## Background
Survey contractors map the seabed for cables, pipelines and charts. Towing a sonar ties a ship and its crew to every line. They need an autonomous underwater vehicle that runs programmed lines alone, is recovered by a small ship, and soon goes out again.

## Goals
- Work down to 300 m.
- Run 30 hours at 3 knots, with short runs at 6 knots.
- Carry one side-looking sonar on each flank, each 1,320 × 150 × 65 mm and 26 kg, with a clear view outward. Carry another 50 kg of sonars and probes that look ahead, up and down.
- Recharge and hand over its data within 12 hours, without opening any dry space.
- Come up by itself from any depth after a leak or loss of power. Whatever does this must not act on deck or on the hook.
- Raise an antenna at least 350 mm above its back when afloat.

## Constraints
- Deck space: 5.3 m long, 950 mm wide, 1,250 mm high.
- Ship's crane: 1,000 kg.
- Recovery line at the bow: 2 kN in any direction. Boat hook on the same fitting: 800 N anywhere.
- Handling shocks: 5 g on everything carried.
- Seawater from 0 °C; outer surfaces reach 50 °C in the sun.
- Volume: 6 vehicles a year.
- Cost aim: €400,000 each without the sonars, and at most €40,000 of dedicated tooling for the type.
- Maker: a metal and plastics workshop. It has no laminating shop, and can't bore or turn anything longer than 1 m to a seal's accuracy.

**Design reasoning**

## What 300 m and 30 hours ask for

At 300 m the sea presses with 1,025 × 9.81 × 300 = 3.0 MPa. I allow 480 N of thrust at 6 knots. Drag falls with the square of speed, so 3 knots takes 120 N. At 50% overall efficiency that is 120 × 1.54 / 0.5 = 370 W.

Eight battery modules of 48 V and 52 Ah hold 20 kWh, or 667 W for 30 hours. About 295 W is left for electronics.

## One dry hull inside a wet body

| Question | Chosen | Rejected | Why |
|---|---|---|---|
| What keeps water out | One Ø600 hull in a flooded Ø730 fairing | The whole body pressure-tight | Its parallel middle alone displaces 980 kg; with nose and tail it must weigh more than the crane lifts |
| Hull wall | 12 mm aluminium | 6 mm steel | Steel adds about 50 kg, and its seal faces rust |
| Hull ends | Flat plates, 55 mm | Domes | Domes need forming tools; a flat plate takes connectors and frames directly. It costs 45 kg an end |
| Steering | Four fins in an X | Upright cross | The same fins in a cross span 964 mm, over the width limit |
| Skins | Formed ASA | Glass laminate | No laminating shop |
| Propulsion | Direct motor | Geared motor | Gears wear, and add noise that the sonars pick up |

The blank halves of nose and tail are bodies of revolution, so one form makes port and starboard. The flank fairings share another. This keeps tooling down.

## A hull that can't be machined after welding

Hoop stress is 3.0 × 300 / 12 = 75 MPa, about 0.7 of the yield at a weld. Without ribs the 1,750 mm between flanges would buckle near 3.7 MPa, too close to 3.0. Six ribs leave at most 330 mm clear, and the elastic buckling pressure rises to about 21 MPa, so yield governs. The ribs also carry skins, sonar beams and lifting plates.

The welded hull is too long to bore. Each flange therefore has a neck that puts its weld 96 mm from the seal face, and face and bore are finished first.

A closure sees 1.24 × 3.0 × 300² / 55² = 111 MPa at its centre, and about 170 MPa where M20 connector threads leave 25 of every 45 mm. Two O-rings seal it. Spring washers let its rim move as it dishes.

## Batteries low, electronics within reach

Batteries lie in a folded tray with the electronics on a deck above. The rack slides in on three cradles, then hangs between the closures. At 5 g, half of some 250 kg puts 6.1 kN on the fore pin. At its Ø32 root, 72 mm away, that gives 137 MPa.

## Fins and propeller

| Axis | Needs | Has |
|---|---|---|
| Each fin | 375 N, 30 mm behind its axis: 11 N m | 24 N m rated, 54 peak, through a 120:1 strain-wave reducer |
| Propeller at 6 knots | 480 × 3.09 / 0.6 = 2.5 kW; 34 N m at 700 rpm | 27 N m rated, 40 peak |

A fin's two 6005 bearings stand 32 mm apart. The load acts 156 mm outside the outer one, which carries 375 × 188 / 32 = 2.2 kN, a third of its static rating. The Ø22 stock sees 42 MPa at its flange. A matched pair of 7206 bearings takes the thrust.

Motors run in oil held half a bar above the sea by a spring compensator, so their housings need no pressure walls. Four hoses feed the fin actuators.

## Coming up, but never on deck

A 17 kg steel weight hangs on an electromagnet, which lets go when its supply or the safety circuit fails. On deck a pin holds it too. The sea pushes on the pin's Ø50 piston with 20 N per metre of depth, against a spring of 120 to 153 N and shut-in air. I estimate that the pin is clear from 13 m down and home again at 4 m. No one has to pull it before a dive.

## The bow takes the line

The bail is an Ø18 stainless hoop. Held only by its straps, 2 kN at the bow would give 1,000 × 385 / 573 = 672 MPa in each leg. A stem from the bow into a socket on the yoke cuts the lever to 53 mm. At the hoop's Ø18 the stem would still see about 185 MPa if it carried everything. 316 yields at about 205 MPa and people stand near the line, so the stem is Ø25, turned to 24.8 for its socket: 2,000 × 53 / 1,497 = 71 MPa.

## Pieces and processes for six a year

| Pieces | Material | Process and what it asks |
|---|---|---|
| Nose, tail, fairings | ASA | Vacuum forming; openings routed afterwards |
| Mid skins | ASA | Cut flat, rolled hot; single curvature |
| Barrels | 6061-T6 | Rolled plate, welded |
| Flanges, closures | 6061-T6 | Routed; seal features in one set-up |
| Frames, yoke, stands | 5052-H32 | Cut, some folded, then welded |
| Thruster and actuator cases | 6061-T6 | Turned; bearing seats tied to spigots |
| Fins, latch cap | Acetal | Routed; turned |
| Shafts, bail | Stainless 316 | Turned; bent |
| Shoulder pocket, seam straps | PA12 | Powder printing; no tools |
| Buoyancy | PVC foam, 250 kg/m³ | Routed slabs |

Batteries, motors, reducers, bearings, seals, connectors, sonars and computers are bought.

## Cables, assembly and turnaround

Wet cables plug into both closures, and none crosses a moving joint. The fore closure's leads hang in loops, so they can be plugged while it stands 400 mm off.

The hull is welded, then the rack slides in with the aft closure and the fore closure follows. Nose and tail frames are built up with their equipment and bolted on. Flank sonars, skins, bail, fins, propeller and weight come last. Charging, data and key switch sit in a plate on the back. Opening the hull means removing skins and a frame, so it is workshop work.

## Check against the brief

- **300 m:** the stresses above are below yield; hull and closures are to be pressure-tested.
- **30 hours at 3 knots:** missed with everything switched on. Electronics, magnet and contactor then draw about 426 W, before the fins and converter losses, which leaves 25 hours at most. Thirty hours needs sensors switched to suit the job. A question to the buyer: which must run throughout? Electronics, fins and losses included, there are 295 W for them; running them all takes at least ten modules (796 × 30 = 23.9 kWh) in a hull some 420 mm longer. Ten hold 25.0 kWh, which leaves only 36 W for fins and losses, and the two more modules and their barrel add 46 + 25 = 71 kg, nearly half of what the crane can spare for water; both must be checked before such a hull is chosen.
- **6 knots:** short runs only, above the motor's rated torque; to be tested.
- **Sonars:** met; both flank sonars, 1,320 × 150 × 65 mm and 26 kg each, look out through windows, and the others, 50.6 kg in all, have openings or look through the skin.
- **12-hour turnaround:** met by calculation. 20 kWh at 50 A and 48 V takes 8.3 hours; a terabyte at 1 Gbit/s takes 2.2.
- **Coming up from any depth:** missed in part. Above about 13 m the weight may stay on its pin, and only some 4 kg of buoyancy remains. A larger leak there takes it down until the pin is drawn, some metres deeper than 13 because the weight now lies on it, or to the bottom where the water is shallower. Deeper, dropping the weight adds about 15 kg of lift, so the vehicle comes up with at most some 19 kg of water inside. Which leaks stay under that on the way up from 300 m must be worked out. I keep a pin that nobody can forget, but its latch needs a larger piston and air space, so that it draws within a few metres of the surface and is still home before the hook lifts; the sizes are to be worked out with the weight lying on the pin, and must still be shown to fit between magnet and skin.
- **Safe on deck:** the pin holds the weight without power; to be tested.
- **Antenna:** met, 390 mm above the back.
- **Deck space:** met, about 4,780 × 831 × 1,120 mm. With the fins hard over, height is about 1,170.
- **Crane:** met dry, at 850 kg; missed wet. The fairing also holds roughly 0.75 t of water, so it must be raised slowly while it drains; to be tested. The crane has only 150 kg to spare for water. The five bays between the ribs, whose notches are too small to drain them, could alone keep some 140 kg, so each has an opening of 120 × 114 mm in the belly, at some cost in drag; the largest bay holds 40 litres and empties in about 3 s. Nose and tail hold most of the water, and the tail drains mainly through the 87 cm² round its weight and, until the water is low, through the 79 cm² of its hand hole. Their openings must be sized for the crane's usual hoisting speed. A question to the buyer: what is it? These openings, the latch, the yoke's tongue and the skins' holes, slots and gaps are still to be changed in the model below, which can't be released without all of these changes.
- **Recovery loads:** the Ø25 stem holds by calculation, at about a third of its yield. It slides in its socket, so the hoop alone takes a pull straight ahead; that and the boat hook's 800 N between stem and straps are still to be worked out. The yoke's tongue sees 2,000 × 133 / 4,550 = 58 MPa at the socket's welds, where 5052 yields at about 65, and must be thicker; the frame behind them is to be tested.
- **5 g:** rack pin calculated, except the M20 thread behind its collar. That thread, with its preload, and the tail frame, only 55 mm deep where it carries fins and thruster, must be worked out; the rest to be tested.
- **Sea and sun:** missed for the skins. Over 40 °C ASA outgrows aluminium by 2.7 mm a metre: the fairings need 3.5 mm at their aft screws, where the countersunk slots give 2, the nose shells need 2.6 mm at the bail's screws, where the holes give 2, and the mid skins' ends need 2.2 mm in slots and gaps of 2. Holes, slots and gaps must be enlarged. Zinc anodes protect the metal. Long exposure is to be tested.
- **Six a year:** the processes suit it; none needs an injection mould.
- **Cost and tooling:** not costed, which must be done before release. Shared forms, flat closures and rolled barrels serve the aim.

design.py (build123d, millimetres) builds the pieces and their assembly, and ends with product, the parts list, where each made piece names the folder of its shop programs. Its other words: bodies: what moves as one, the first standing still; joins: how the copies of a body hold; joints: a tree, each at 0 in the pose drawn; after: joints that move first; holds_by: the pair that keeps a setting, or hand, or load; stops: copies that meet at the end of a range; couples: gears, screws, belts and cables; springs: their two ends; cables: drawn only; order: each copy with the way it comes from, and how far; show: about six seconds of the product at work; stands: false if it is held, hung or bolted down; comes_out: pulls right out; yearly: how many are made in a year; spec: the ratings, loads, sizes and flows of such a product; drives: what moves each axis; balances: it walks, flies, swims or balances; unit: two parts of one bought reducer or screw. Part 1 of 5:

FILE: design.py
"""Survey vehicle for 300 m: a flooded fairing round one dry hull, four fins in an X and a two-bladed propeller.

Hull coordinates: x aft from the nose tip, y to starboard, z up from the hull axis."""
import math
from functools import cache

from build123d import *


SKIN_R, SKIN_WALL, SKIN_PLAY, SEAM_GAP, RING_GAP = 365, 6, 0.1, 1, 2
SKIN_TRAVEL = 4  # over 40 degrees ASA grows 2.7 a metre more than aluminium, so screws far from a skin's anchor sit in slots
AXIS_Z = SKIN_R
NOSE_TIP_R, NOSE_TIP_SLOPE, NOSE_BLEND_R, OGIVE_SLOPE = 80, 50, 320, 25
TAIL_BLEND_R, TAIL_SLOPE, TAIL_END_X, TAIL_END_R = 2100, 19, 4690, 58
SONAR_NOTCH_X, SONAR_NOTCH_W = (158, 394), 108
MODEM_HOLE_D, GUARD_SLOT = 118, (276, 26)
DOPPLER_X, DOPPLER_OPENING = 1132, (336, 266)
STUD_ANGLE, STUD_SLEEVE_D, STUD_SLEEVE_L = 165, 14, 6.5  # the stud tightens on its sleeve, not on the skin
SKIN_ANGLES, RING_ANGLES, TIP_ANGLES = (15, 165), (15, 60, 120, 165), (45, 135)  # flush screws, from the top
TIP_SCREW_X, TIP_RING_X, TIP_RING_PLAY = 4652, (4632, 4672), 0.4
TAIL_GAP = 9  # to the hub: the shells grow 4 in the sun, and the welded tail frame places the hub within 3
WINDOW_X, WINDOW_ANGLES = (1490, 2955), (92.5, 126)  # behind the flank fairing
PLATE_NOTCH_ANGLE = 6.7
FIN_HOLE_D, HAND_HOLE_D = 56, 100  # the hand hole for the deck pin's latch is to starboard
# Straps tie the halves of nose and tail together behind their seams: where each begins and ends, and its screws
SEAM_STRAPS = {"Bow strap": ((0, 100), [70]), "Nose strap": ((470, 690), [510, 650]), "Tail strap": ((3730, 3960), [3770, 3920]), "Cone strap": ((4150, 4390), [4190, 4350])}
SEAM_STRAP_W, SEAM_STRAP_T, SEAM_SCREW_Y, INSERT_D, INSERT_L = 60, 10, 15, 6, 7

# ---- Flank fairings and arrays
FAIRING_X, FAIRING_Z, FAIRING_H, FAIRING_WALL = (1248, 3106), -115, 232, 5
FAIRING_ENDS, FAIRING_TIP_R, FAIRING_EDGE_R, FAIRING_DRAFT, FAIRING_GAP = (190, 213), 80, 12, 3, 1
FAIRING_FACE_Y, FAIRING_WAIST_Y, FAIRING_FOOT_Y = 415, 345, 255  # width over the flanks
RAMP_X, RAMP_R = (1425, 2815), (340, 850)
ARRAY_X, ARRAY_Z, ARRAY_FACE, ARRAY_CORNER_R, ARRAY_BODY = 2159, -130, (1246, 140), 15, (1320, 150, 65)
ARRAY_SCREWS = [(x, z) for x in (-520, -100, 440) for z in (-40, 40)]
FAIRING_SCREWS = [(x, z) for x in (-646, 646) for z in (-45, 45)]  # the fore pair anchors it, the aft pair sits in slots
ARRAY_PLUG_X, ARRAY_PLUG_L = -590, 30
BEAM_X, BEAM_Z, BEAM_Y, BEAM_T = (1500, 2945), (-205, -25), 335, 10

# ---- Shoulder pocket, with the water probe
POCKET_PLAN = [(690, -219), (726, -115), (793, -115), (835, -252)]
POCKET_FLOOR_Z, POCKET_BASE_Z, POCKET_WALL, POCKET_LAP, POCKET_GLUE, POCKET_PLAY = 232, 218, 4, 14, 0.15, 0.4
PROBE_AT, PROBE_D, PROBE_L, PROBE_SCREW_X = (742, -146, 260), 58, 150, 765

# ---- Bail, guard, dorsal plates, sonars and masts
BAIL_D, BAIL_R = 18, 150
STRAP_X, STRAP_H, STRAP_T, STRAP_SCREW_X = (362, 608), 30, BAIL_D, (425, 495, 565)
STEM_D, STEM_END_X, STEM_PLAY, STEM_HOLE_D, STEM_SOCKET_X, STEM_SOCKET_W = 25, 90, 0.2, 32, (30, 110), 42  # a stem props the bail's bow
GUARD_X, GUARD_T, GUARD_TOP, GUARD_BAR = 1110, 20, 463, 24
GUARD_OUTER, GUARD_INNER = (133, 68), (93, 56)  # half lengths at the skin and at the top
MODEM_D, MODEM_TOP, MODEM_PCD = 110, 436, 70
PLATE_X, PLATE_SIZE, PLATE_SEAT_Z, PLATE_SCREWS = (1800, 2320, 2840), (216, 80), 356, (170, 44)
LIFT_PLATE_T, SERVICE_PLATE_T, LIFT_BOSS_D, LIFT_BOSS_H, LIFT_BLEND_R = 26, 22, 78, 21, 8
STOP_X, CHARGE_X, DATA_X, DECK_PLUG_Y, DECK_PLUG_Z = -45, 0, 45, 40, -24  # in the service plate
SONAR_X, SONAR_Z, SONAR_D, SONAR_HEAD_D, SONAR_COLLAR_D, SONAR_COLLAR_X = (124, 391), 212, 100, 110, 120, (205, 243)
MAST_X, MAST_TOP, MAST_HOLE_D = (3539, 3598, 3655), (557, 453, 755), (24, 54, 24)
WHIP_D, STROBE_D, STROBE_FOOT_D = 18, 41, 48
DOPPLER_D, DOPPLER_FACE_D, DOPPLER_FACE_Z = 200, 100, -361

# ---- Pressure hull
HULL_D, HULL_WALL, HULL_X, RIB_PLAY, RIB_DROP = 600, 12, (1382, 3228), 0.8, 0.75
HULL_BORE, RING_R = HULL_D - 2 * HULL_WALL, SKIN_R - SKIN_WALL - SKIN_PLAY
FLANGE_T, NECK_END, SEAM_AT, SHELL_ROW, SKIN_ROW = 48, 96, 22, 10, 38  # measured from the flange's face
NECK_FILLET, BARREL_L = 4, (HULL_X[1] - HULL_X[0]) / 2 - NECK_END
SEAM_X = (HULL_X[0] + SEAM_AT, HULL_X[1] - SEAM_AT)
MID_SKIN_X = (SEAM_X[0] + RING_GAP, SEAM_X[1] - RING_GAP)
RIB_T, RIB_X = 20, [x + side * PLATE_SCREWS[0] / 2 for x in PLATE_X for side in (-1, 1)]
RIB_PAD_Z = (-205, -20)
BEAM_SCREWS = [(x, -42) for x in RIB_X] + [(RIB_X[-1], -185)]
NOTCH_W, NOTCH_R, TOP_NOTCH, SIDE_NOTCH = 28, 338, 32, 112  # ways for cables and water
CLOSURE_D, CLOSURE_RIM, CLOSURE_SPIGOT, CLOSURE_PCD, CLOSURE_SCREWS, SPIGOT_PLAY = 672, 25, 30, 640, 12, 0.4
DOWEL_D, DOWEL_L, DOWEL_SLOT, RIM_DOWEL_ANGLES = 10, 30, (12, 10.1), (30, 150, 270)  # dowels bring closures, frames and rack back into line; in slots, these still stretch and shrink with depth
SPRING_WASHER, SPRING_WASHER_H = (10.5, 23, 2.5), 3  # DIN 6796 M10: 3.2 high when free, and 6 kN as fitted
FACE_CORD, BORE_CORD, HULL_LEAD_IN, FACE_SEAL_D, BORE_SEAL_Z = 5.33, 7, 3, 597, 13
FACE_GROOVE, BORE_GROOVE = (7.2, 4.2), (9.5, 5.7)  # width and depth
PORT_Z, UPPER_PORT_Z, PORT_Y = 110, 170, (-205, -160, -115, -70, -25, 25, 70, 115, 160, 205)
PORT_M, POWER_M, PLUG_L = 20, 24, 70
PORTS = [(y, PORT_Z, PORT_M) for y in PORT_Y] + [(y, UPPER_PORT_Z, POWER_M) for y in (-45, 45)] + [(0, UPPER_PORT_Z, PORT_M)]
CLOSURE_ANODE_Z = 245
# Fine ballast, reached through two drain openings in the belly. Each station takes up to six plates of 0.7 kg in water
BALLAST_X, BALLAST_SIZE, BALLAST_PLATES, BALLAST_PAD, BALLAST_STUDS = (1567, 3057), (220, 90, 5), 3, (120, 30, 20), (-45, 45)
BALLAST_Z, BALLAST_NOTCH_L, BALLAST_NOTCH_ANGLE = -HULL_D / 2 - BALLAST_PAD[2], 240, 9
DRAIN_L = 120  # each bay between the ribs has a drain opening, as wide as those for the ballast

# ---- Nose and tail frames
FRAME_T, FRAME_BEND_R, FRAME_W, FRAME_DEPTH = 6, 9, 240, 160
FOOT_T, FOOT_W, FOOT_Z = 12, 340, (-225, 30)
FOOT_SCREWS = [(y, z) for y in (-148, 148) for z in (-195, 5)]
FOOT_DOWELS = [(y, -95) for y in (-148, 148)]
NOSE_DECK_Z, NOSE_DECK_X, NOSE_LEG = -10, (270, HULL_X[0] - CLOSURE_RIM - FOOT_T), 45
TAIL_DECK_Z, TAIL_DECK_X, TAIL_LEG, TAIL_KNEE_X = -45, (HULL_X[1] + CLOSURE_RIM + FOOT_T, 4000), 55, 3700
YOKE_X, YOKE_T, YOKE_TIP_X, YOKE_TONGUE_W = (400, 590), 20, 56, (80, 200)
STAND_L, STAND_H, STAND_W, STAND_FOOT, STAND_SCREWS, SONAR_STAND_X = 90, 160, 176, 60, (60, 120), 335
HANGER_W = 190
MAST_STAND_X, MAST_STAND_Z, MAST_STAND_Y = (3505, 3690), 300, (-35, 60)
PROFILER_X, MULTIBEAM_X, CAMERA_X, SENSOR_PLUG_Z = 680, 860, 1266, -200
MULTIBEAM_SIZE, MULTIBEAM_CORNER_R, MULTIBEAM_PLAY, CAMERA_FACE_Z = (170, 180), 20, 2, -340
SENSOR_SCREWS, CAMERA_SCREWS, DOPPLER_SCREWS = (90, 90), (-18, 18), [(55, -46), (55, 46), (-12, -71), (-12, 71)]
NOSE_ANODE, TAIL_ANODE = (1200, -100), (3620, -98)
FOAM_LANE, FOAM_ROD_Y, FOAM_T, TOP_FOAM_T = 70, 92, (110, 110), 60
NOSE_FOAM_X, NOSE_FOAM_Y, NOSE_ROD_X = (620, 1210), ((274, 338), (204, 284)), (730, 1040)
TAIL_FOAM_X, TAIL_FOAM_Y, TAIL_ROD_X = (3440, 3985), ((348, 276), (308, 226), (262, 158)), (3570, 3950)
FLANK_FOAM_X, FLANK_FOAM_LANE, FLANK_FOAM_Y = (3700, TAIL_FOAM_X[1]), 130, (295, 235)
# Foam, trim plates and half of the fine ballast leave it some 4 kg light and level, with its weight 36 under its buoyancy
KEEL_FOAM_X, KEEL_FOAM_W, KEEL_FOAM_T, KEEL_SCREW_X = (3600, 3935), 208, sum(FOAM_T) / 2, (3720, 3880)
TRIM_X, TRIM_W, TRIM_T, TRIM_PLATES, TRIM_SCREW_X = (295, 535), 200, 12, 2, (350, 500)
WEIGHT_X, WEIGHT_SIZE, MAGNET_H = 3440, (300, 70, 106), 40
MAGNET_Z = TAIL_DECK_Z - FRAME_T - STAND_H
WEIGHT_TOP, WEIGHT_OPENING = MAGNET_Z - MAGNET_H, (330, 90)  # longer than the weight's diagonal, so that it can't wedge
MAGNET_L, MAGNET_PLUG_Z, MAGNET_PLUG_L = 110, 24, 25
CONE_X, CONE_D, CONE_H, CONE_PLAY = (-38, 38), 30, 7, 0.5
BULKHEAD_D, BULKHEAD_T, BULKHEAD_BORE = 500, 15, 156
POST_D, POST_PCD = 30, 196

# ---- Latch of the drop weight; lengths run to starboard from the centre line
PIN_D, PIN_Z, PIN_PLAY, PIN_BITE, PIN_TRAVEL, PIN_WAY_W = 16, -275, 0.2, 12, 15, 24
PIN_HOLE_D = 19  # wide below and beside the pin, and close above it: the magnet lifts the weight over a few tenths only
PIN_HOLE_Z = PIN_Z - (PIN_HOLE_D - PIN_D) / 2
LATCH_HOLE_D = 7  # ISO 273 coarse for M6, to set the latch's height
CHEEK_D, CHEEK_W, CHEEK_T, CHEEK_TOP = 110, 80, 12, -65
LATCH_D, LATCH_Y, LATCH_BORE, LATCH_FLANGE_D, LATCH_FLANGE_T, LATCH_PCD = 72, (63, 160), 50, 104, 8, 90
LATCH_SEAT_Y, SPRING_SEAT_Y = HANGER_W / 2 + CHEEK_T, LATCH_Y[1] - 8
LATCH_CAP_T, LATCH_CAP_SPIGOT, LATCH_CAP_PCD = 15, 3, 61
PISTON_Y, PISTON_CORD, PISTON_GROOVE = (68, 88), 3, (4, 2.6)
SPRING_D, SPRING_WIRE, SPRING_COILS, SPRING_FREE_L = 36, 3, 9, 119  # 120 N as fitted, and 153 at the end of the travel

# ---- Battery tray and rack
TRAY_X, TRAY_T, TRAY_W, TRAY_FLOOR_Z, TRAY_LIP_Y, TRAY_BEND_R = (1494, 3194), 4, 368, -190, 220, 5
DECK_X, DECK_Z, DECK_T, DECK_WAY_D = (1490, 3190), 40, 6, 50
RACK_Z = DECK_Z + DECK_T
DECK_SCREWS = [(x, y) for x in (1620, 2080, 2560, 3100) for y in (-206, 206)]
BATTERY_SIZE, BATTERY_X, BATTERY_Y, BATTERY_SCREWS = (380, 170, 190), (1710, 2130, 2550, 2970), (-88, 88), (-150, 150)
TERMINAL_BOX, TERMINAL_H = (90, 50, 24), 34
CRADLE_X, CRADLE_T, CRADLE_ARCH_R, CRADLE_SCREW_Y = (1920, 2340, 2760), 20, 264, (-110, 110)
CRADLE_PLAY, SKID_PLAY, SKID_R, SKID_ANGLE, SKID_LEAD_IN = 6, 1, 80, 35, 3
RACK_X, RACK_END_T = (DECK_X[0], HULL_X[1] - CLOSURE_SPIGOT), 12
RACK_PIN_D, RACK_PIN_Z, RACK_PIN_M, RACK_PIN_COLLAR, RACK_PIN_AF = 25, -15, 20, (40, 12), 36
RACK_SCREWS = [(y, RACK_PIN_Z + z) for y in (-70, 70) for z in (-30, 30)]
RACK_DOWELS = [(y, RACK_PIN_Z) for y in (-120, 120)]
LEAK_X = (1511, 3174)
BOARD_T, STANDOFF_H, STANDOFF_AF = 1.6, 8, 5.5
SAFETY_BOARD, SAFETY_BOARD_X, SAFETY_BOARD_HOLES = (190, 130), 2990, [(x, y) for x in (-89, 0, 89) for y in (-59, 59)]
SAFETY_PLUGS = {"fin 1": (74, -42), "fin 2": (74, -14), "fin 3": (74, 14), "fin 4": (74, 42), "supply": (-78, -34), "stop": (-78, 0), "fore leak": (-78, 20), "aft leak": (-78, 40),
                "magnet": (-45, -54), "pre-charge": (-20, -54), "battery": (-64, 54), "contactor": (-45, 54), "computer": (-20, 54), "drive": (22, 54)}
# x, y, length, width, height, and the places of the sockets on top
UNITS = {
    "Payload computer": (1640, 0, 220, 350, 100, {"network": (80, -40), "fan": (80, -130), "supply": (80, 130)}),
    "Network switch": (1835, 30, 80, 200, 50, {"payload": (-20, -70), "deck": (-20, -50), "supply": (20, -70), "sonar": (20, -35), "inertial": (20, 0), "vehicle": (20, 35), "radio": (20, 70)}),
    "Fan": (1835, -150, 80, 80, 40, {"supply": (-28, 28)}),
    "Sonar electronics": (2040, 0, 170, 260, 100, {"network": (-50, -40), "supply": (50, -100)}),
    "Inertial unit": (2235, 0, 150, 160, 120, {"network": (-40, -5)}),
    "Vehicle computer": (2435, 0, 120, 260, 70, {"network": (-30, 30), "safety": (30, 0), "battery": (-45, 100)}),
    "Battery manager": (2435, 175, 120, 70, 40, {"computer": (-45, -20), "converter": (-15, -20), "port row": (15, -20), "starboard row": (45, -20),
                                                 "pilot": (-45, 10), "key": (-15, 10), "safety": (15, 10), "fuse block": (45, 10)}),
    "Branch fuses": (2435, -175, 120, 70, 40, {"in": (40, 0), "safety": (5, 20), "payload": (-20, 20), "network": (-45, 20), "sonar": (-45, -10)}),
    "Isolator": (2665, 0, 110, 170, 60, {"port +": (-30, -68), "port -": (-30, -40), "starboard +": (-30, 40), "starboard -": (-30, 68), "out +": (38, 14), "out -": (38, -14)}),
    "Contactor": (2665, 165, 80, 80, 70, {"in": (20, -22), "out": (20, 8), "coil": (-20, -22)}),
    "Converter": (2665, -155, 110, 90, 60, {"in": (35, 20), "out": (-35, -20), "remote on": (0, 0)}),
    "Fuse block": (2832, 0, 80, 160, 50, {"in +": (-25, 14), "in -": (-25, -14), "drive +": (-25, 62), "drive -": (0, 62), "pre-charge": (25, 62), "monitor": (0, 36),
                                          "pilot": (25, 36), "converter": (-25, -62), "relay coil": (25, -62), "charge": (22, -12)}),
    "Thruster drive": (2920, 155, 220, 120, 90, {"+": (-90, 18), "-": (-88, -12), "pre-charge": (-63, -12), "safety": (-20, -40), "motor": (60, -20)}),
    "Radio": (2920, -145, 160, 120, 85, {"network": (-55, 40)}),
}
EAR_L, EAR_T, SOCKET_H = 16, 5, 12
COUPLER_X, COUPLER_SIZE, COUPLER_SCREWS, ARRAY_PORTS = 1545, (30, 28, 80), (-42, 42), (0, 9)
CONNECTOR_STEM_L = CLOSURE_RIM + CLOSURE_SPIGOT + SOCKET_H
LOOP_X, LOOP_Z = (1444, 1484), -120  # the fore closure's leads hang in loops, and are plugged while it stands 400 off the hull

# ---- Fins
FIN_X, FIN_ANGLES, FIN_RANGE, FIN_THICKNESS, FIN_GAP = 4060, (45, 135, 225, 315), 25, 0.13, 6
FIN_TIP_R, FIN_TIP_CHORD, FIN_TRAIL_X, FIN_SWEEP, FIN_BASE_R, FIN_CORNER_R = 482, 228, 254, 43, 185, 25
FIN_LIFT_AT = (30, 0, 380)
FIN_SCREWS, FIN_HOLE = [(335, 23), (370, 20.6)], 8.2  # radius and height of the head of two cross screws

# ---- Fin actuator; heights are radii from the hull axis
STOCK_D, STOCK_TOP, STOCK_FLANGE_T, STOCK_PCD, STOCK_PILOT_D = 22, 405, 8, 33, 16
OUTPUT_D, OUTPUT_TOP, JOURNAL_D, OUTPUT_BEARING_Z, FIN_SEAL_Z = 45, 254, 25, (186, 218), 242
FIN_SEAL = (62, 8)  # outside and width. Its lip faces the oil, and holds only the compensator's half bar
GEAR_CASE_D, GEAR_CASE_Z, GEAR_CASE_NECK, GEAR_CASE_FLAT = 102, (137, 251), (76, 230), 45
BLEED_FACE, GEAR_BLEED_Z, MOTOR_BLEED_Z = (12, 1), 238, 73  # the spot face of a bleed screw, and one at each end of the oil space
MOUNT_Z, DOWEL_SEAT = (178, 218), 10
MOUNT_SCREWS = [(y, z) for y in (-14, 14) for z in MOUNT_Z]
SPLINE_D, SPLINE_W, SPLINE_PCD, SPLINE_Z, RATIO = 60, 6.5, 54, 159.6, 120  # size 17 strain wave component set
CUP_PD, CUP_L, CUP_BOSS_D, CUP_BORE, CUP_PCD, GENERATOR_L, GENERATOR_HUB, GENERATOR_BORE = 43.18, 21.4, 27.2, 11, 19, 11.1, 18.8, 8
CUP_WALL, SET_SCREW_AT = 0.012 * CUP_PD, (SPLINE_W + GENERATOR_L) / 2
CUP_Z, CUP_BOSS_T, GENERATOR_Z = SPLINE_Z + CUP_L, 7 * CUP_WALL, SPLINE_Z - GENERATOR_L
SHIM_T, CUP_RING_T, CUP_RING_BORE, MAGNET_SIZE = 0.2, 2, 8, 4
OUTPUT_Z = CUP_Z + SHIM_T
MOTOR_CASE_D, MOTOR_CASE_Z, TIE_PCD, LID_BORE, LID_T, LID_SPIGOT = 88, (60, 146), 76, 64, 10, 8
ROTOR_BEARING_Z, FIN_STATOR_Z, ROD_D, ROD_Z = (127, 139), 106, 3, (84, 188)
LID_Z, FIN_PLUG_Y, FIN_PLUG_L = MOTOR_CASE_Z[0] - LID_T, 13, 26
FIN_BOARD_D, FIN_BOARD_PCD, FIN_BOARD_Z = 62, 50, MOTOR_CASE_Z[0] + LID_SPIGOT + STANDOFF_H
MOTOR_PLUG_AT, HALL_PLUG_AT, LEAD_PITCH, LEAD_HOLE_D = (0, -21), (13.2, -20.3), 4.8, 1.6
# outside, stack, end winding, stator bore, rotor bore, bare rim
FIN_MOTOR, MAIN_MOTOR, AIR_GAP = (50, 14, 4, 35, 26, 1.6), (150, 75, 7.5, 116, 98, 3), 0.6

# ---- Thruster; lengths run aft from the face of its cover's flange
THRUSTER_X, COVER_D, COVER_T, COVER_BORE, THRUSTER_SPIGOT, THRUSTER_PORT_R = 4410, 228, 20, 152, 10, 56
COVER_FORE, WELL_D, WELL_BOSS_D = -35, 140, 60
WELL_FLOOR = COVER_FORE + COVER_T
BUTTON_D, BUTTON_T, COVER_BUTTON_PCD, HUB_BUTTON_PCD = 20, 6, 196, 59  # zinc anodes
CAN_D, CAN_END, CAN_BORE, CAN_PCD, MAIN_STATOR_Z = 174, 150, 146, 163, 48
CAN_BLEED_Z, CAN_BLEED_ANGLE = (35, 135), 105  # on top, before and behind the stator
STERN_FLANGE_T, STERN_D, STERN_END, CARRIER_T, CARRIER_PCD = 12, 96, 270, 9, 79
SHAFT_D, SHAFT_Z, SHAFT_SEAT_D, COLLAR = 25, (16, 333), 30, (38, 5)
ROTOR_HUB_Z, THRUST_BEARING_Z, KEY_Z = (46, 129), (205, 221), (88, 294)
SEAL_HEAD, SEAL_SEAT = (47, 26.5), (45, 7.5)  # outside and fitted length of a bellows face seal for a 30 shaft, and of its EN 12756 seat
KEY_W, KEY_H, KEY_L, KEY_SEAT, KEY_WAY = 8, 7, (50, 20), 4, 3.3  # DIN 6885 for a 25 shaft
COMPENSATOR_D, COMPENSATOR_L = 80, 210
POST_X = (TAIL_DECK_X[1] + BULKHEAD_T, THRUSTER_X)

# ---- Propeller
HUB_Z, HUB_D, HUB_SEAT_L, HUB_RECESS_D, HUB_WASHER_T = (282, 330), (114, 80), 25, 38, 6
BLADE_Z, BLADE_PHASE, SHANK_D, SHANK_R, BLADE_SCREW_R = 306, 17, 28, (22, 56), 32
BLADE_PITCH, BLADE_ROOT_D = 320, 30
# radius, chord, thickness
BLADE_ROWS = [(75, 45, 21), (95, 62, 15), (125, 74, 11), (165, 76, 8), (200, 62, 5.5), (225, 40, 4), (240, 14, 2.5)]

# ---- Standard sizes
PITCH = {3: 0.5, 5: 0.8, 6: 1, 8: 1.25, 10: 1.5, 12: 1.5, 16: 1.5, 20: 1.5, 24: 1.5}  # from M12 the fine threads of connectors
CLEARANCE = {3: 3.4, 5: 5.5, 6: 6.6, 8: 9, 10: 11}
HEAD = {3: 5.5, 5: 8.5, 6: 10, 8: 13, 10: 16}
KEY_AF = {3: 2.5, 5: 4, 6: 5, 8: 6, 10: 8}
SUNK_HEAD = 2.24  # ISO 10642, in diameters
# bore, outside, width, outside of the inner ring
BEARINGS = {"6005": (25, 47, 12, 32), "6901": (12, 24, 6, 15.8), "6204": (20, 47, 14, 28.6), "7206": (30, 62, 16, 42)}
CIRCLIPS = {25: (23.9, 1.2, 3), 12: (11.5, 1, 2.1), 8: (7.6, 0.8, 1.5)}  # DIN 471: groove, thickness, width
GLANDS = {2: (2.65, 1.55), 3: (4, 2.35)}  # O-ring cord: width and depth of its groove
SLIP, GLUE, PRESS, RING_PLAY = 0.05, 0.05, 0.01, 0.02  # a pressed bearing also lies against a shoulder
UP = (Align.CENTER, Align.CENTER, Align.MIN)
DOWN = (Align.CENTER, Align.CENTER, Align.MAX)
AFT, FORE, STARBOARD, PORT, ABOVE, BELOW = (1, 0, 0), (-1, 0, 0), (0, 1, 0), (0, -1, 0), (0, 0, 1), (0, 0, -1)


# ---------------------------------------------------------------- Geometry and features

def sin(degrees):
    return math.sin(math.radians(degrees))


def cos(degrees):
    return math.cos(math.radians(degrees))


def tan(degrees):
    return math.tan(math.radians(degrees))


def at(point, axis=ABOVE, x=None):
    """A place whose z points along axis."""
    return Plane(point, x or (STARBOARD if abs(Vector(axis).X) > 0.9 else AFT), axis).location


def around(x, r, angle, lean=0):
    """A place on a ring about the hull axis that looks outward; the angle runs from the top towards port."""
    return Rot(angle, 0, 0) * Location((x, 0, r), (0, lean, 0))


def circle(pcd, count, z=0, start=0, axis=ABOVE):
    return [at((pcd / 2 * cos(start + 360 * k / count), pcd / 2 * sin(start + 360 * k / count), z), axis) for k in range(count)]


def corners(size):
    return [(sx * size[0] / 2, sy * size[1] / 2) for sx in (-1, 1) for sy in (-1, 1)]


def both_sides(angles):
    return [*angles, *(-a for a in angles)]


def hole(d, depth):
    """At each current location, down its z."""
    with Locations((0, 0, 1)):
        Cylinder(d / 2, depth + 1, align=DOWN, mode=Mode.SUBTRACT)


def tap_drill(size, pitch=None):
    return round(size - (pitch or PITCH[size]) + 0.01, 1)


def tapped(size, depth, drilled=None):
    """A thread, in a core hole that runs three pitches deeper unless its depth is given."""
    hole(size, depth)
    hole(tap_drill(size), drilled or depth + 3 * PITCH[size])


def countersunk(size, depth, d=None, above=1):
    hole(d or CLEARANCE[size], depth)
    with Locations((0, 0, above)):
        Cone(size / 2, SUNK_HEAD * size / 2 + above, (SUNK_HEAD - 1) * size / 2 + above, align=DOWN, mode=Mode.SUBTRACT)


def skin_slots(places, d, head_d=0):
    """Holes in a skin, drawn out along x; with a head's diameter they are countersunk."""
    for width, depth, taper in [(d, SKIN_WALL + 2, 0)] + [(head_d + 2, (head_d - d) / 2 + 1.2, 45)] * (head_d > 0):
        for place in places:
            with BuildSketch(Plane(place).offset(1)) as slot:
                SlotCenterToCenter(SKIN_TRAVEL, width)
            extrude(slot.sketch, depth, dir=-Plane(place).z_dir, taper=taper, mode=Mode.SUBTRACT)


def counterbored(size, sunk, depth):
    hole(CLEARANCE[size], depth)
    hole(HEAD[size] + 2, sunk)


def dowel_ways(spots):
    """Through a plate, a hole for the first dowel and a slot towards it for the second."""
    with Locations(spots[0]):
        Hole(DOWEL_SLOT[1] / 2)
    with BuildSketch() as slot:
        with Locations(spots[1]):
            SlotOverall(*DOWEL_SLOT)
    extrude(slot.sketch, DOWEL_L, mode=Mode.SUBTRACT)


def bleed_port(wall):
    hole(*BLEED_FACE)
    hole(5, wall + 1)


def stepped(z, *steps):
    """Corners (r, z) of a run of steps, each (diameter, end) or (first diameter, last diameter, end)."""
    points = []
    for *d, end in steps:
        points += [p for p in ((d[0] / 2, z), (d[-1] / 2, end)) if p not in points]
        z = end
    return points


def turned(outside, inside=None, edge=0.5):
    """Adds a body of revolution about z, with a lead-in chamfer on each square outer corner."""
    ring = outside + (inside or [(0, outside[0][1]), (0, outside[-1][1])])[::-1]
    while ring[0][0] == ring[1][0] == 0:
        ring = ring[1:]
    points = []
    for before, corner, after in zip(ring[-1:] + ring, ring, ring[1:] + ring[:1]):
        corner = Vector(corner)
        back, on = Vector(before) - corner, Vector(after) - corner
        if edge and corner.X > 0 and abs(back.dot(on)) < 1e-6 and on.cross(back).Z > 0 and min(back.length, on.length) > 1.5 * edge:
            points += [corner + back.normalized() * edge, corner + on.normalized() * edge]
        else:
            points.append(corner)
    with BuildSketch(Plane.XZ) as section:
        Polygon(*points, align=None)
    revolve(section.sketch, Axis.Z)


def groove(root_d, z, width):
    with BuildSketch(Plane.XZ) as section:
        with Locations((root_d / 2, z)):
            Rectangle(10, width, align=(Align.MIN, Align.MIN))
    revolve(section.sketch, Axis.Z, mode=Mode.SUBTRACT)


def gland(bore, z, cord):
    """The groove of an O-ring on a spigot, about its middle plane."""
    width, depth = GLANDS[cord]
    groove(bore - 2 * depth, z - width / 2, width)


def circlip_groove(shaft, face_z, side):
    """For a ring that bears on the face at face_z from that side."""
    root, thick, _ = CIRCLIPS[shaft]
    groove(root, face_z if side > 0 else face_z - thick - 0.1, thick + 0.1)


def folded(middle, thick, radius):
    """The section of a bent sheet, in y and z, from the corners of its middle line."""
    middle = [Vector(p) for p in middle]
    ways = [(b - a).normalized() for a, b in zip(middle, middle[1:])]
    lefts = [Vector(-w.Y, w.X) * thick / 2 for w in ways]
    shifts = [lefts[0], *(a + b for a, b in zip(lefts, lefts[1:])), lefts[-1]]
    with BuildSketch() as section:
        with BuildLine():
            Polyline(*(p + s for p, s in zip(middle, shifts)), *[p - s for p, s in zip(middle, shifts)][::-1], close=True)
        make_face()
        for k in range(1, len(middle) - 1):
            turn = ways[k - 1].cross(ways[k]).Z
            for side, r in ((turn, radius), (-turn, radius + thick)):
                fillet(section.vertices().sort_by_distance(middle[k] + shifts[k] * side)[0], r)
    return Plane.YZ * section.sketch


def offset_polygon(points, by):
    """A convex polygon whose corners run clockwise, grown all round."""
    points = [Vector(p) for p in points]
    ways = [(b - a).normalized() for a, b in zip(points, points[1:] + points[:1])]
    outs = [Vector(-w.Y, w.X) for w in ways]
    return [p + (a + b) * (by / (1 + a.dot(b))) for p, a, b in zip(points, outs[-1:] + outs, outs)]


# ---------------------------------------------------------------- Skin

OGIVE_RISE = NOSE_TIP_R * cos(NOSE_TIP_SLOPE) + NOSE_BLEND_R * (cos(OGIVE_SLOPE) - cos(NOSE_TIP_SLOPE))
OGIVE_R = (SKIN_R - OGIVE_RISE) / (1 - cos(OGIVE_SLOPE))
NOSE_L = NOSE_TIP_R + (NOSE_BLEND_R - NOSE_TIP_R) * sin(NOSE_TIP_SLOPE) + (OGIVE_R - NOSE_BLEND_R) * sin(OGIVE_SLOPE)
CONE_R = SKIN_R - TAIL_BLEND_R * (1 - cos(TAIL_SLOPE))
TAIL_X = TAIL_END_X - (CONE_R - TAIL_END_R) / tan(TAIL_SLOPE) - TAIL_BLEND_R * sin(TAIL_SLOPE)
SHELL_END_X = THRUSTER_X + HUB_Z[0] - TAIL_GAP


def ogive_r(x, depth=0):
    return SKIN_R - OGIVE_R + math.sqrt((OGIVE_R - depth) ** 2 - (NOSE_L - x) ** 2)


def cone_r(x, depth=0):
    return TAIL_END_R + (TAIL_END_X - x) * tan(TAIL_SLOPE) - depth / cos(TAIL_SLOPE)


def nose_line(depth, end_x):
    """The nose's outline that far under the paint: three tangent arcs and a straight."""
    with BuildLine() as line:
        arc = JernArc((depth, 0), (0, 1), NOSE_TIP_R - depth, NOSE_TIP_SLOPE - 90)
        arc = JernArc(arc @ 1, arc % 1, NOSE_BLEND_R - depth, OGIVE_SLOPE - NOSE_TIP_SLOPE)
        arc = JernArc(arc @ 1, arc % 1, OGIVE_R - depth, -OGIVE_SLOPE)
        Line(arc @ 1, (end_x, SKIN_R - depth))
    return line.line


def tail_line(depth, start_x, end_x):
    with BuildLine() as line:
        Line((start_x, SKIN_R - depth), (TAIL_X, SKIN_R - depth))
        arc = JernArc((TAIL_X, SKIN_R - depth), (1, 0), TAIL_BLEND_R - depth, -TAIL_SLOPE)
        Line(arc @ 1, (end_x, cone_r(end_x, depth)))
    return line.line


def nose_band(outer, inner):
    """The section of the nose between two depths."""
    with BuildSketch(Plane.XZ) as band:
        with BuildLine():
            add([nose_line(outer, SEAM_X[0]), nose_line(inner, SEAM_X[0])])
            Line((outer, 0), (inner, 0))
            Line((SEAM_X[0], SKIN_R - outer), (SEAM_X[0], SKIN_R - inner))
        make_face()
    return band.sketch


def nose_section():
    """All that lies inside the nose's paint."""
    with BuildSketch(Plane.XZ) as section:
        with BuildLine():
            add(nose_line(0, SEAM_X[0]))
            Polyline((0, 0), (SEAM_X[0], 0), (SEAM_X[0], SKIN_R))
        make_face()
    return section.sketch


def tail_band(outer, inner):
    with BuildSketch(Plane.XZ) as band:
        with BuildLine():
            add([tail_line(depth, SEAM_X[1], SHELL_END_X) for depth in (outer, inner)])
            Line((SEAM_X[1], SKIN_R - outer), (SEAM_X[1], SKIN_R - inner))
            Line((SHELL_END_X, cone_r(SHELL_END_X, outer)), (SHELL_END_X, cone_r(SHELL_END_X, inner)))
        make_face()
    return band.sketch


def by_seam(x, y):
    """A place on the nose or the tail, that far to starboard of the top seam, that looks outward."""
    line = nose_line(0, SEAM_X[0]) if x < SEAM_X[0] else tail_line(0, SEAM_X[1], TAIL_END_X)
    edge = next(edge for edge in line.edges() if (edge @ 0).X <= x <= (edge @ 1).X)
    point = edge.find_intersection_points(Axis((x, 0, 0), STARBOARD))[0]
    way = edge.tangent_at(point)
    return around(x, point.Y, -math.degrees(math.asin(y / point.Y)), -math.degrees(math.atan2(way.Y, way.X)))


# Straps under the top seam are bonded to the port half and screwed to the starboard one; under the bottom seam it is the other way round
OVER = Rot(180, 0, 0)
STRAP_SEATS = {name: [by_seam(x, SEAM_SCREW_Y) for x in screws] for name, (_, screws) in SEAM_STRAPS.items()}
STRAP_SEATS["Bow strap"] += [OVER * by_seam(x, -SEAM_SCREW_Y) for x in SEAM_STRAPS["Bow strap"][1]]
STRAP_COPIES = {name: [Location()] + [OVER] * (name != "Bow strap") for name in SEAM_STRAPS}
SEAM_SEATS = {f"{name}-{k + 1}": [place * seat for seat in STRAP_SEATS[name]] for name in SEAM_STRAPS for k, place in enumerate(STRAP_COPIES[name])}
SEAM_SCREWS = [seat for seats in SEAM_SEATS.values() for seat in seats]
STRAP_DEPTH = SKIN_WALL + SKIN_PLAY


def seam_holes(side, nose):
    with Locations(*[seat for seat in SEAM_SCREWS if seat.position.Y * side[1] > 0 and (seat.position.X < SEAM_X[0]) == nose]):
        countersunk(5, SKIN_WALL + 1)


def seam_strap(name):
    start, end = SEAM_STRAPS[name][0]
    band = (nose_band if start < SEAM_X[0] else tail_band)(STRAP_DEPTH, STRAP_DEPTH + SEAM_STRAP_T)
    with BuildPart() as strap:
        revolve(Rot(-90, 0, 0) * band, Axis.X, 180 if start else 360)
        with Locations((start, 0, 0)):
            Box(end - start, SEAM_STRAP_W, 2 * SKIN_R, align=(Align.MIN, Align.CENTER, Align.CENTER), mode=Mode.INTERSECT)
        with Locations(*[seat * Pos(0, 0, -STRAP_DEPTH) for seat in STRAP_SEATS[name]]):
            hole(INSERT_D, SEAM_STRAP_T + 1)
    return strap.part


def stem_hole():
    with Locations(at((0, 0, 0), FORE)):
        hole(STEM_HOLE_D, STEM_SOCKET_X[0])


def make_bow_strap():
    blank = seam_strap("Bow strap")
    with BuildPart() as strap:
        add(blank)
        stem_hole()
    return strap.part


def make_nose_strap():
    return seam_strap("Nose strap")


def make_tail_strap():
    return seam_strap("Tail strap")


def make_cone_strap():
    return seam_strap("Cone strap")


def sector(x, angles):
    """Cuts an opening in the mid skin, square to the sheet."""
    with BuildSketch(Plane.XZ.rotated((angles[0], 0, 0))) as wall:
        with Locations((x[0], SKIN_R - 2 * SKIN_WALL)):
            Rectangle(x[1] - x[0], 3 * SKIN_WALL, align=(Align.MIN, Align.MIN))
    revolve(wall.sketch, Axis.X, angles[1] - angles[0], mode=Mode.SUBTRACT)


def nose_openings():
    """Plans of the openings along the top seam and along the bottom one."""
    with BuildSketch() as top:
        with Locations((SONAR_NOTCH_X[0], 0)):
            Rectangle(SONAR_NOTCH_X[1] - SONAR_NOTCH_X[0], SONAR_NOTCH_W, align=(Align.MIN, Align.CENTER))
        fillet(top.vertices().group_by(Axis.X)[0], SONAR_NOTCH_W / 2 - 4)
        fillet(top.vertices().group_by(Axis.X)[-1], 10)
        with Locations((GUARD_X, 0)):
            Circle(MODEM_HOLE_D / 2)
            RectangleRounded(*GUARD_SLOT, 7)
    with BuildSketch() as bottom:
        with Locations((DOPPLER_X, 0)):
            SlotOverall(*DOPPLER_OPENING)
        with Locations((MULTIBEAM_X, 0)):
            RectangleRounded(*(size + 2 * MULTIBEAM_PLAY for size in MULTIBEAM_SIZE), MULTIBEAM_CORNER_R + MULTIBEAM_PLAY)  # the sounder's face fills it
    return top.sketch, bottom.sketch


def tail_openings():
    with BuildSketch() as top:
        for x, d in zip(MAST_X, MAST_HOLE_D):
            with Locations((x, 0)):
                Circle(d / 2)
    with BuildSketch() as bottom:
        with Locations((WEIGHT_X, 0)):
            RectangleRounded(*WEIGHT_OPENING, 7)
    return top.sketch, bottom.sketch


def pocket_window(play):
    with BuildSketch() as plan:
        Polygon(*offset_polygon(POCKET_PLAN, POCKET_WALL + play)[::-1], align=None)
        fillet(plan.vertices(), 7 + play)
    return plan.sketch


def on_ogive(x, depth):
    """A place on the port side of the nose, at the height of the axis, that looks outward."""
    slope = math.degrees(math.asin((NOSE_L - x) / OGIVE_R))
    return around(x, ogive_r(x), 90, -slope) * Pos(0, 0, -depth)


@cache
def nose_half():
    top, bottom = nose_openings()
    with BuildPart() as shell:
        revolve(nose_band(0, SKIN_WALL), Axis.X, 180)
        split(bisect_by=Plane.XZ.offset(SEAM_GAP / 2))
        extrude(top, SKIN_R + 1, dir=ABOVE, mode=Mode.SUBTRACT)
        extrude(bottom, SKIN_R + 1, dir=BELOW, mode=Mode.SUBTRACT)
        with Locations(*[around(HULL_X[0] + SHELL_ROW, SKIN_R, a) for a in RING_ANGLES]):
            countersunk(6, SKIN_WALL + 1)
        with Locations(*[on_ogive(x, 0) for x in STRAP_SCREW_X]):
            hole(8 + SKIN_TRAVEL, SKIN_WALL + 1)
        stem_hole()
    return shell.part


def make_port_nose_shell():
    with BuildPart() as shell:
        add(nose_half())
        extrude(pocket_window(POCKET_PLAY), SKIN_R, dir=ABOVE, mode=Mode.SUBTRACT)
        seam_holes(PORT, nose=True)
    return shell.part


def make_starboard_nose_shell():
    half = mirror(nose_half(), Plane.XZ)
    with BuildPart() as shell:
        add(half)
        seam_holes(STARBOARD, nose=True)
    return shell.part


STUD_X = (HULL_X[0] + SKIN_ROW, HULL_X[1] - SKIN_ROW)
MID_SCREWS = [(x, a) for x in RIB_X for a in SKIN_ANGLES] + [(x, SKIN_ANGLES[0]) for x in STUD_X]
ANCHOR_X = RIB_X[2:4]
PLATE_NOTCHES = [(x - (PLATE_SIZE[0] + SKIN_TRAVEL + 1) / 2, x + (PLATE_SIZE[0] + SKIN_TRAVEL + 1) / 2) for x in PLATE_X]
BALLAST_NOTCHES = [(x - BALLAST_NOTCH_L / 2, x + BALLAST_NOTCH_L / 2) for x in BALLAST_X]
DRAIN_NOTCHES = [((a + b - DRAIN_L) / 2, (a + b + DRAIN_L) / 2) for a, b in zip(RIB_X, RIB_X[1:])]
STUD_SLOT_W = STUD_SLEEVE_D + 0.5


@cache
def make_port_mid_skin():
    with BuildPart() as skin:
        with BuildSketch(Plane.XZ):
            with Locations((MID_SKIN_X[0], SKIN_R)):
                Rectangle(MID_SKIN_X[1] - MID_SKIN_X[0], SKIN_WALL, align=(Align.MIN, Align.MAX))
        revolve(axis=Axis.X, revolution_arc=180)
        sector(WINDOW_X, WINDOW_ANGLES)
        for notch in PLATE_NOTCHES:
            sector(notch, (-PLATE_NOTCH_ANGLE, PLATE_NOTCH_ANGLE))
        for notch in BALLAST_NOTCHES + DRAIN_NOTCHES:
            sector(notch, (180 - BALLAST_NOTCH_ANGLE, 180 + BALLAST_NOTCH_ANGLE))
        with Locations(*[around(x, SKIN_R, a) for x, a in MID_SCREWS if x in ANCHOR_X]):
            countersunk(6, SKIN_WALL + 1)
        skin_slots([around(x, SKIN_R, a) for x, a in MID_SCREWS if x not in ANCHOR_X], CLEARANCE[6], SUNK_HEAD * 6)
        skin_slots([around(x, SKIN_R, STUD_ANGLE) for x in STUD_X], STUD_SLOT_W)
    return skin.part


def make_starboard_mid_skin():
    return mirror(make_port_mid_skin(), Plane.XZ)


def on_tail_tip(angle, depth=0):
    return around(TIP_SCREW_X, cone_r(TIP_SCREW_X), angle, TAIL_SLOPE) * Pos(0, 0, -depth)


@cache
def tail_half():
    top, bottom = tail_openings()
    with BuildPart() as shell:
        revolve(tail_band(0, SKIN_WALL), Axis.X, 180)
        split(bisect_by=Plane.XZ.offset(SEAM_GAP / 2))
        extrude(top, SKIN_R + 1, dir=ABOVE, mode=Mode.SUBTRACT)
        extrude(bottom, SKIN_R + 1, dir=BELOW, mode=Mode.SUBTRACT)
        with Locations(*[around(FIN_X, SKIN_R, a) for a in FIN_ANGLES[:2]]):
            hole(FIN_HOLE_D, SKIN_R / 2)
        with Locations(*[around(HULL_X[1] - SHELL_ROW, SKIN_R, a) for a in RING_ANGLES], *[on_tail_tip(a) for a in TIP_ANGLES]):
            countersunk(6, SKIN_WALL + 1)
    return shell.part


def make_port_tail_shell():
    with BuildPart() as shell:
        add(tail_half())
        seam_holes(PORT, nose=False)
    return shell.part


HAND_HOLE_ANGLE = -round(math.degrees(math.acos(PIN_Z / SKIN_R)))


def make_starboard_tail_shell():
    half = mirror(tail_half(), Plane.XZ)
    with BuildPart() as shell:
        add(half)
        seam_holes(STARBOARD, nose=False)
        with Locations(around(WEIGHT_X, SKIN_R, HAND_HOLE_ANGLE)):
            hole(HAND_HOLE_D, SKIN_R / 2)
    return shell.part


def fairing_outline(inset):
    """A long oval in x and z, each end made of a tip arc between two side arcs."""
    half = FAIRING_H / 2
    with BuildSketch() as plan:
        with BuildLine():
            ends = []
            for tip, length, way in zip(FAIRING_X, FAIRING_ENDS, (-1, 1)):
                side_r = ((length - FAIRING_TIP_R) ** 2 + half**2 - FAIRING_TIP_R**2) / (2 * (half - FAIRING_TIP_R))
                turn = math.degrees(math.asin((length - FAIRING_TIP_R) / (side_r - FAIRING_TIP_R)))
                start = Vector(tip - way * length, FAIRING_Z + way * (half - inset))
                arc = JernArc(start, (way, 0), side_r - inset, -turn)
                arc = JernArc(arc @ 1, arc % 1, FAIRING_TIP_R - inset, 2 * turn - 180)
                ends.append((start, JernArc(arc @ 1, arc % 1, side_r - inset, -turn) @ 1))
            Line(ends[0][1], ends[1][0])
            Line(ends[1][1], ends[0][0])
        make_face()
    return plan.sketch


def fairing_body(inset, foot_y=FAIRING_FOOT_Y):
    """The port blister: a drafted oval with a ramp at each end and a rounded edge."""
    foot = fairing_outline(inset - (FAIRING_WAIST_Y - foot_y) * tan(FAIRING_DRAFT))
    with BuildPart() as body:
        extrude(Plane.XZ.offset(foot_y) * foot, FAIRING_FACE_Y - foot_y + 5, dir=PORT, taper=FAIRING_DRAFT)
        with BuildSketch():
            with BuildLine():
                front = JernArc((RAMP_X[0], inset - FAIRING_FACE_Y), (-1, 0), RAMP_R[0] - inset, -45)
                back = JernArc((RAMP_X[1], inset - FAIRING_FACE_Y), (1, 0), RAMP_R[1] - inset, 25)
                Line(front @ 0, back @ 0)
                Polyline(front @ 1, ((front @ 1).X, 0), ((back @ 1).X, 0), back @ 1)
            make_face()
        extrude(amount=SKIN_R, both=True, mode=Mode.INTERSECT)
        fillet([e for e in body.edges() if e.bounding_box().max.Y < -FAIRING_WAIST_Y and not (e.geom_type == GeomType.LINE and abs((e % 0).Z) > 0.9)], FAIRING_EDGE_R - inset)
    return body.part


def array_window():
    with BuildSketch() as window:
        with Locations((ARRAY_X + SKIN_TRAVEL / 4, ARRAY_Z)):
            RectangleRounded(ARRAY_FACE[0] + 2 + SKIN_TRAVEL / 2, ARRAY_FACE[1] + 2, ARRAY_CORNER_R + 1)
    return Plane.XZ * window.sketch


def fairing_seats(side, aft):
    return [at((ARRAY_X + x, side[1] * FAIRING_FACE_Y, ARRAY_Z + z), side) for x, z in FAIRING_SCREWS if (x > 0) == aft]


@cache
def make_port_fairing():
    outside, inside = fairing_body(0), fairing_body(FAIRING_WALL)
    with BuildPart() as fairing:
        add(outside)
        add(inside, mode=Mode.SUBTRACT)
        with BuildSketch(Plane.YZ):
            Circle(SKIN_R + FAIRING_GAP)
        extrude(amount=TAIL_X, mode=Mode.SUBTRACT)
        extrude(array_window(), FAIRING_FACE_Y + 1, dir=PORT, mode=Mode.SUBTRACT)
        with Locations(*fairing_seats(PORT, aft=False)):
            countersunk(5, FAIRING_WALL + 1)
        skin_slots(fairing_seats(PORT, aft=True), CLEARANCE[5], SUNK_HEAD * 5)
    return max(fairing.solids(), key=lambda solid: solid.volume)


def make_starboard_fairing():
    return mirror(make_port_fairing(), Plane.XZ)

def make_shoulder_pocket():
    """A tub that is bonded in from inside, flush with the port nose shell."""
    def under(outer, inner):
        return revolve(nose_band(outer, inner), Axis.X, 90, mode=Mode.PRIVATE)

    base = Plane.XY.offset(POCKET_BASE_Z)
    (x0, y0), (x1, y1), (x2, y2), (x3, y3) = POCKET_PLAN
    with BuildPart() as lap:
        extrude(pocket_window(POCKET_LAP), SKIN_R, dir=ABOVE)
        add(under(SKIN_WALL + POCKET_GLUE, SKIN_WALL + POCKET_GLUE + POCKET_WALL), mode=Mode.INTERSECT)
    with BuildPart() as pocket:
        extrude(base * pocket_window(0), SKIN_R, dir=ABOVE)
        revolve(nose_section(), Axis.X, 90, mode=Mode.INTERSECT)
        add(lap.part)
        with BuildSketch(Plane.XY.offset(POCKET_FLOOR_Z)) as room:
            Polygon((2 * x3 - x2, 2 * y3 - y2), (x2, y2), (x1, y1), (2 * x0 - x1, 2 * y0 - y1), align=None)
            fillet(room.vertices(), 3)
        extrude(amount=SKIN_R, mode=Mode.SUBTRACT)
        with Locations(at(Vector(PROBE_AT) + Vector(0, 0, 0.3), FORE)):
            hole(PROBE_D + 0.6, PROBE_L)
        with Locations(at((PROBE_SCREW_X, PROBE_AT[1], POCKET_BASE_Z), BELOW)):
            hole(CLEARANCE[5], 20)
    return pocket.part


# ---------------------------------------------------------------- Outside fittings

STRAP_R = OGIVE_R + STRAP_T / 2
STRAP_SLOPES = [math.degrees(math.asin((NOSE_L - x) / STRAP_R)) for x in STRAP_X]
BAIL_END_Y = ogive_r(STRAP_X[0], -STRAP_T / 2)
BAIL_LEG = (BAIL_END_Y - BAIL_R * cos(STRAP_SLOPES[0])) / sin(STRAP_SLOPES[0])
BOW_X = STRAP_X[0] - BAIL_LEG * cos(STRAP_SLOPES[0]) - BAIL_R * (1 - sin(STRAP_SLOPES[0]))
SADDLE_X = BOW_X + 0.6  # the bow curves away by that much over the stem's width


def make_bail():
    """The hoop round the nose takes the towing and recovery line at its bow, 2 kN in any direction, and a boat hook's 800 N anywhere. The vehicle is hoisted by its lifting plates. Its plan is"""
    way = Vector(-cos(STRAP_SLOPES[0]), sin(STRAP_SLOPES[0]))
    start = Vector(STRAP_X[0], -BAIL_END_Y)
    with BuildPart() as bail:
        with BuildLine():
            Line(start, start + way * BAIL_LEG)
            bow = JernArc(start + way * BAIL_LEG, way, BAIL_R, 2 * STRAP_SLOPES[0] - 180)
            Line(bow @ 1, (STRAP_X[0], BAIL_END_Y))
        with BuildSketch(Plane(start, z_dir=way)):
            Circle(BAIL_D / 2)
        sweep()
    return bail.part


def bail_stem_blank():
    d = STEM_D - STEM_PLAY
    with BuildPart() as blank:
        turned(stepped(round(BOW_X) + BAIL_D / 4, (STEM_D, STEM_SOCKET_X[0] - 8), (STEM_D, d, STEM_SOCKET_X[0] - 5), (d, STEM_END_X - 6), (d, d - 6, STEM_END_X)), edge=0)
    return blank.part


def make_bail_stem():
    """Welded into the bow of the bail. It passes the nose with room all round, and slides into the yoke's socket as the bail is put on"""
    blank = bail_stem_blank()
    with BuildPart() as stem:
        add(blank)
        with Locations(at((0, 0, SADDLE_X), AFT)):
            Cylinder(BAIL_D / 2, 2 * BAIL_D, mode=Mode.SUBTRACT)
    return stem.part


def make_bail_strap():
    with BuildPart() as strap:
        with BuildSketch():
            with Locations((NOSE_L, OGIVE_R - SKIN_R)):
                Circle(OGIVE_R + STRAP_T)
                Circle(OGIVE_R, mode=Mode.SUBTRACT)
                Polygon((0, 0), *[(-2 * OGIVE_R * sin(a), -2 * OGIVE_R * cos(a)) for a in STRAP_SLOPES], align=None, mode=Mode.INTERSECT)
        extrude(amount=STRAP_H / 2, both=True)
        with Locations(*[on_ogive(x, -STRAP_T) for x in STRAP_SCREW_X]):
            countersunk(8, STRAP_T + 1)
    return strap.part


GUARD_SCREW_X = [side * (GUARD_OUTER[0] + GUARD_INNER[0]) / 2 for side in (-1, 1)]


def make_guard():
    def arch(foot, top, z):
        return [(foot, NOSE_DECK_Z), (foot, SKIN_R), (top, z), (-top, z), (-foot, SKIN_R), (-foot, NOSE_DECK_Z)]

    with BuildPart() as guard:
        with BuildSketch(Plane.XZ) as outline:
            Polygon(*arch(*GUARD_OUTER, GUARD_TOP), *arch(*GUARD_INNER, GUARD_TOP - GUARD_BAR)[::-1], align=None)
            fillet(outline.vertices().group_by(Axis.Y)[-1], 16)
        extrude(amount=GUARD_T / 2, both=True)
        with Locations(*[at((x, 0, NOSE_DECK_Z), BELOW) for x in GUARD_SCREW_X]):
            tapped(8, 22)
    return guard.part


def dorsal_plate(thick):
    with BuildPart() as plate:
        with BuildSketch():
            RectangleRounded(*PLATE_SIZE, 6)
        extrude(amount=thick)
        with Locations(*[(x, y, thick) for x, y in corners(PLATE_SCREWS)]):
            counterbored(10, thick - 11, thick)
    return plate.part


def make_lifting_plate():
    blank = dorsal_plate(LIFT_PLATE_T)
    with BuildPart() as plate:
        add(blank)
        with BuildSketch(Plane.XZ):
            with Locations((0, LIFT_PLATE_T)):
                Rectangle(LIFT_BOSS_D / 2, LIFT_BOSS_H, align=(Align.MIN, Align.MIN))
                Rectangle(LIFT_BOSS_D / 2 + LIFT_BLEND_R, LIFT_BLEND_R, align=(Align.MIN, Align.MIN))
                with Locations((LIFT_BOSS_D / 2 + LIFT_BLEND_R, LIFT_BLEND_R)):
                    Circle(LIFT_BLEND_R, mode=Mode.SUBTRACT)
        revolve(axis=Axis.Z)
        Box(*PLATE_SIZE, LIFT_PLATE_T + LIFT_BOSS_H, align=UP, mode=Mode.INTERSECT)
        Hole(20 / 2)  # M20 for a swivel hoist ring
    return plate.part


def make_service_plate():
    blank = dorsal_plate(SERVICE_PLATE_T)
    with BuildPart() as plate:
        add(blank)
        with Locations((STOP_X, 0), (CHARGE_X, 0), (DATA_X, 0)):
            Hole(PORT_M / 2)  # for the key switch, the charging socket and the data socket
    return plate.part


# ---------------------------------------------------------------- Pressure hull

def make_barrel():
    with BuildPart() as barrel:
        Cylinder(HULL_D / 2, BARREL_L, align=UP)
        Hole(HULL_BORE / 2)
    return barrel.part


def on_rim(z, angle):
    """On the rim of a ring that lies flat with its top towards y."""
    return at((RING_R * sin(angle), RING_R * cos(angle), z), (sin(angle), cos(angle), 0), ABOVE)


def rim_notches(angles):
    for angle in angles:
        with Locations(Rot(0, 0, angle) * Pos(0, NOTCH_R + NOTCH_W)):
            RectangleRounded(NOTCH_W, 2 * NOTCH_W, 11, mode=Mode.SUBTRACT)


RIM_DOWELS = [Rot(0, 0, angle) * Pos(CLOSURE_PCD / 2, 0) for angle in RIM_DOWEL_ANGLES]


def make_hull_flange():
    """The neck keeps the barrel's weld away from the seals, so that face and bore are finished before welding.

    The weld then moves either by 0.06 at most at its O-ring, which is squeezed by more than 1."""
    with BuildPart() as flange:
        with BuildSketch():
            Circle(RING_R)
            rim_notches([*both_sides((TOP_NOTCH, SIDE_NOTCH)), 180])
        extrude(amount=FLANGE_T)
        Cylinder(HULL_D / 2, NECK_END, align=UP)
        fillet(flange.edges().filter_by(GeomType.CIRCLE).filter_by(lambda edge: abs(edge.radius - HULL_D / 2) < 0.01).sort_by(Axis.Z)[0], NECK_FILLET)
        Hole(HULL_BORE / 2)
        chamfer(flange.faces().sort_by(Axis.Z)[0].inner_wires()[0].edges(), HULL_LEAD_IN)
        with Locations(*[at(dowel.position, BELOW) for dowel in RIM_DOWELS]):
            hole(DOWEL_D, DOWEL_L / 2)
        with Locations(*circle(CLOSURE_PCD, CLOSURE_SCREWS, 0, 15, BELOW)):
            tapped(10, 25)
        with Locations(*[on_rim(SHELL_ROW, a) for a in both_sides(RING_ANGLES)], *[on_rim(SKIN_ROW, a) for a in both_sides(SKIN_ANGLES[:1])]):
            tapped(6, 16)
        with Locations(*[on_rim(SKIN_ROW, a) for a in both_sides([STUD_ANGLE])]):
            tapped(10, 21)
    return flange.part


def make_hull_rib():
    """Stiffens the barrel, and carries the skins, the array beams and the dorsal plates."""
    with BuildPart() as rib:
        with BuildSketch():
            Circle(RING_R)
            with Locations((0, PLATE_SEAT_Z)):
                Rectangle(HULL_D, RIB_T, align=(Align.CENTER, Align.MIN), mode=Mode.SUBTRACT)
            with Locations((0, RIB_PAD_Z[0])):
                Rectangle(2 * SKIN_R, RIB_PAD_Z[1] - RIB_PAD_Z[0], align=(Align.CENTER, Align.MIN), mode=Mode.SUBTRACT)
                Rectangle(2 * BEAM_Y, RIB_PAD_Z[1] - RIB_PAD_Z[0], align=(Align.CENTER, Align.MIN))
            with Locations((0, -RIB_DROP)):
                Circle(HULL_D / 2 + RIB_PLAY, mode=Mode.SUBTRACT)  # it draws the barrel round as it slides on, and hangs on the barrel's top to be welded
            rim_notches([*both_sides([TOP_NOTCH]), 180])
        extrude(amount=RIB_T / 2, both=True)
        with Locations(*[at((side * PLATE_SCREWS[1] / 2, PLATE_SEAT_Z, 0), STARBOARD) for side in (-1, 1)]):
            tapped(10, 27)
        with Locations(*[at((side * BEAM_Y, z, 0), (side, 0, 0)) for side in (-1, 1) for z in sorted({z for _, z in BEAM_SCREWS})]):
            tapped(8, 17)
        with Locations(*[on_rim(0, a) for a in both_sides(SKIN_ANGLES)]):
            tapped(6, 16)
    return rib.part


def make_ballast_pad():
    with BuildPart() as pad:
        Box(*BALLAST_PAD, align=UP)
        with Locations(*[(x, 0) for x in BALLAST_STUDS]):
            Hole(8 / 2)
    return pad.part


def make_ballast_plate():
    length, width, thick = BALLAST_SIZE
    return underslung((-length / 2, length / 2), width, thick, BALLAST_STUDS, CLEARANCE[8])
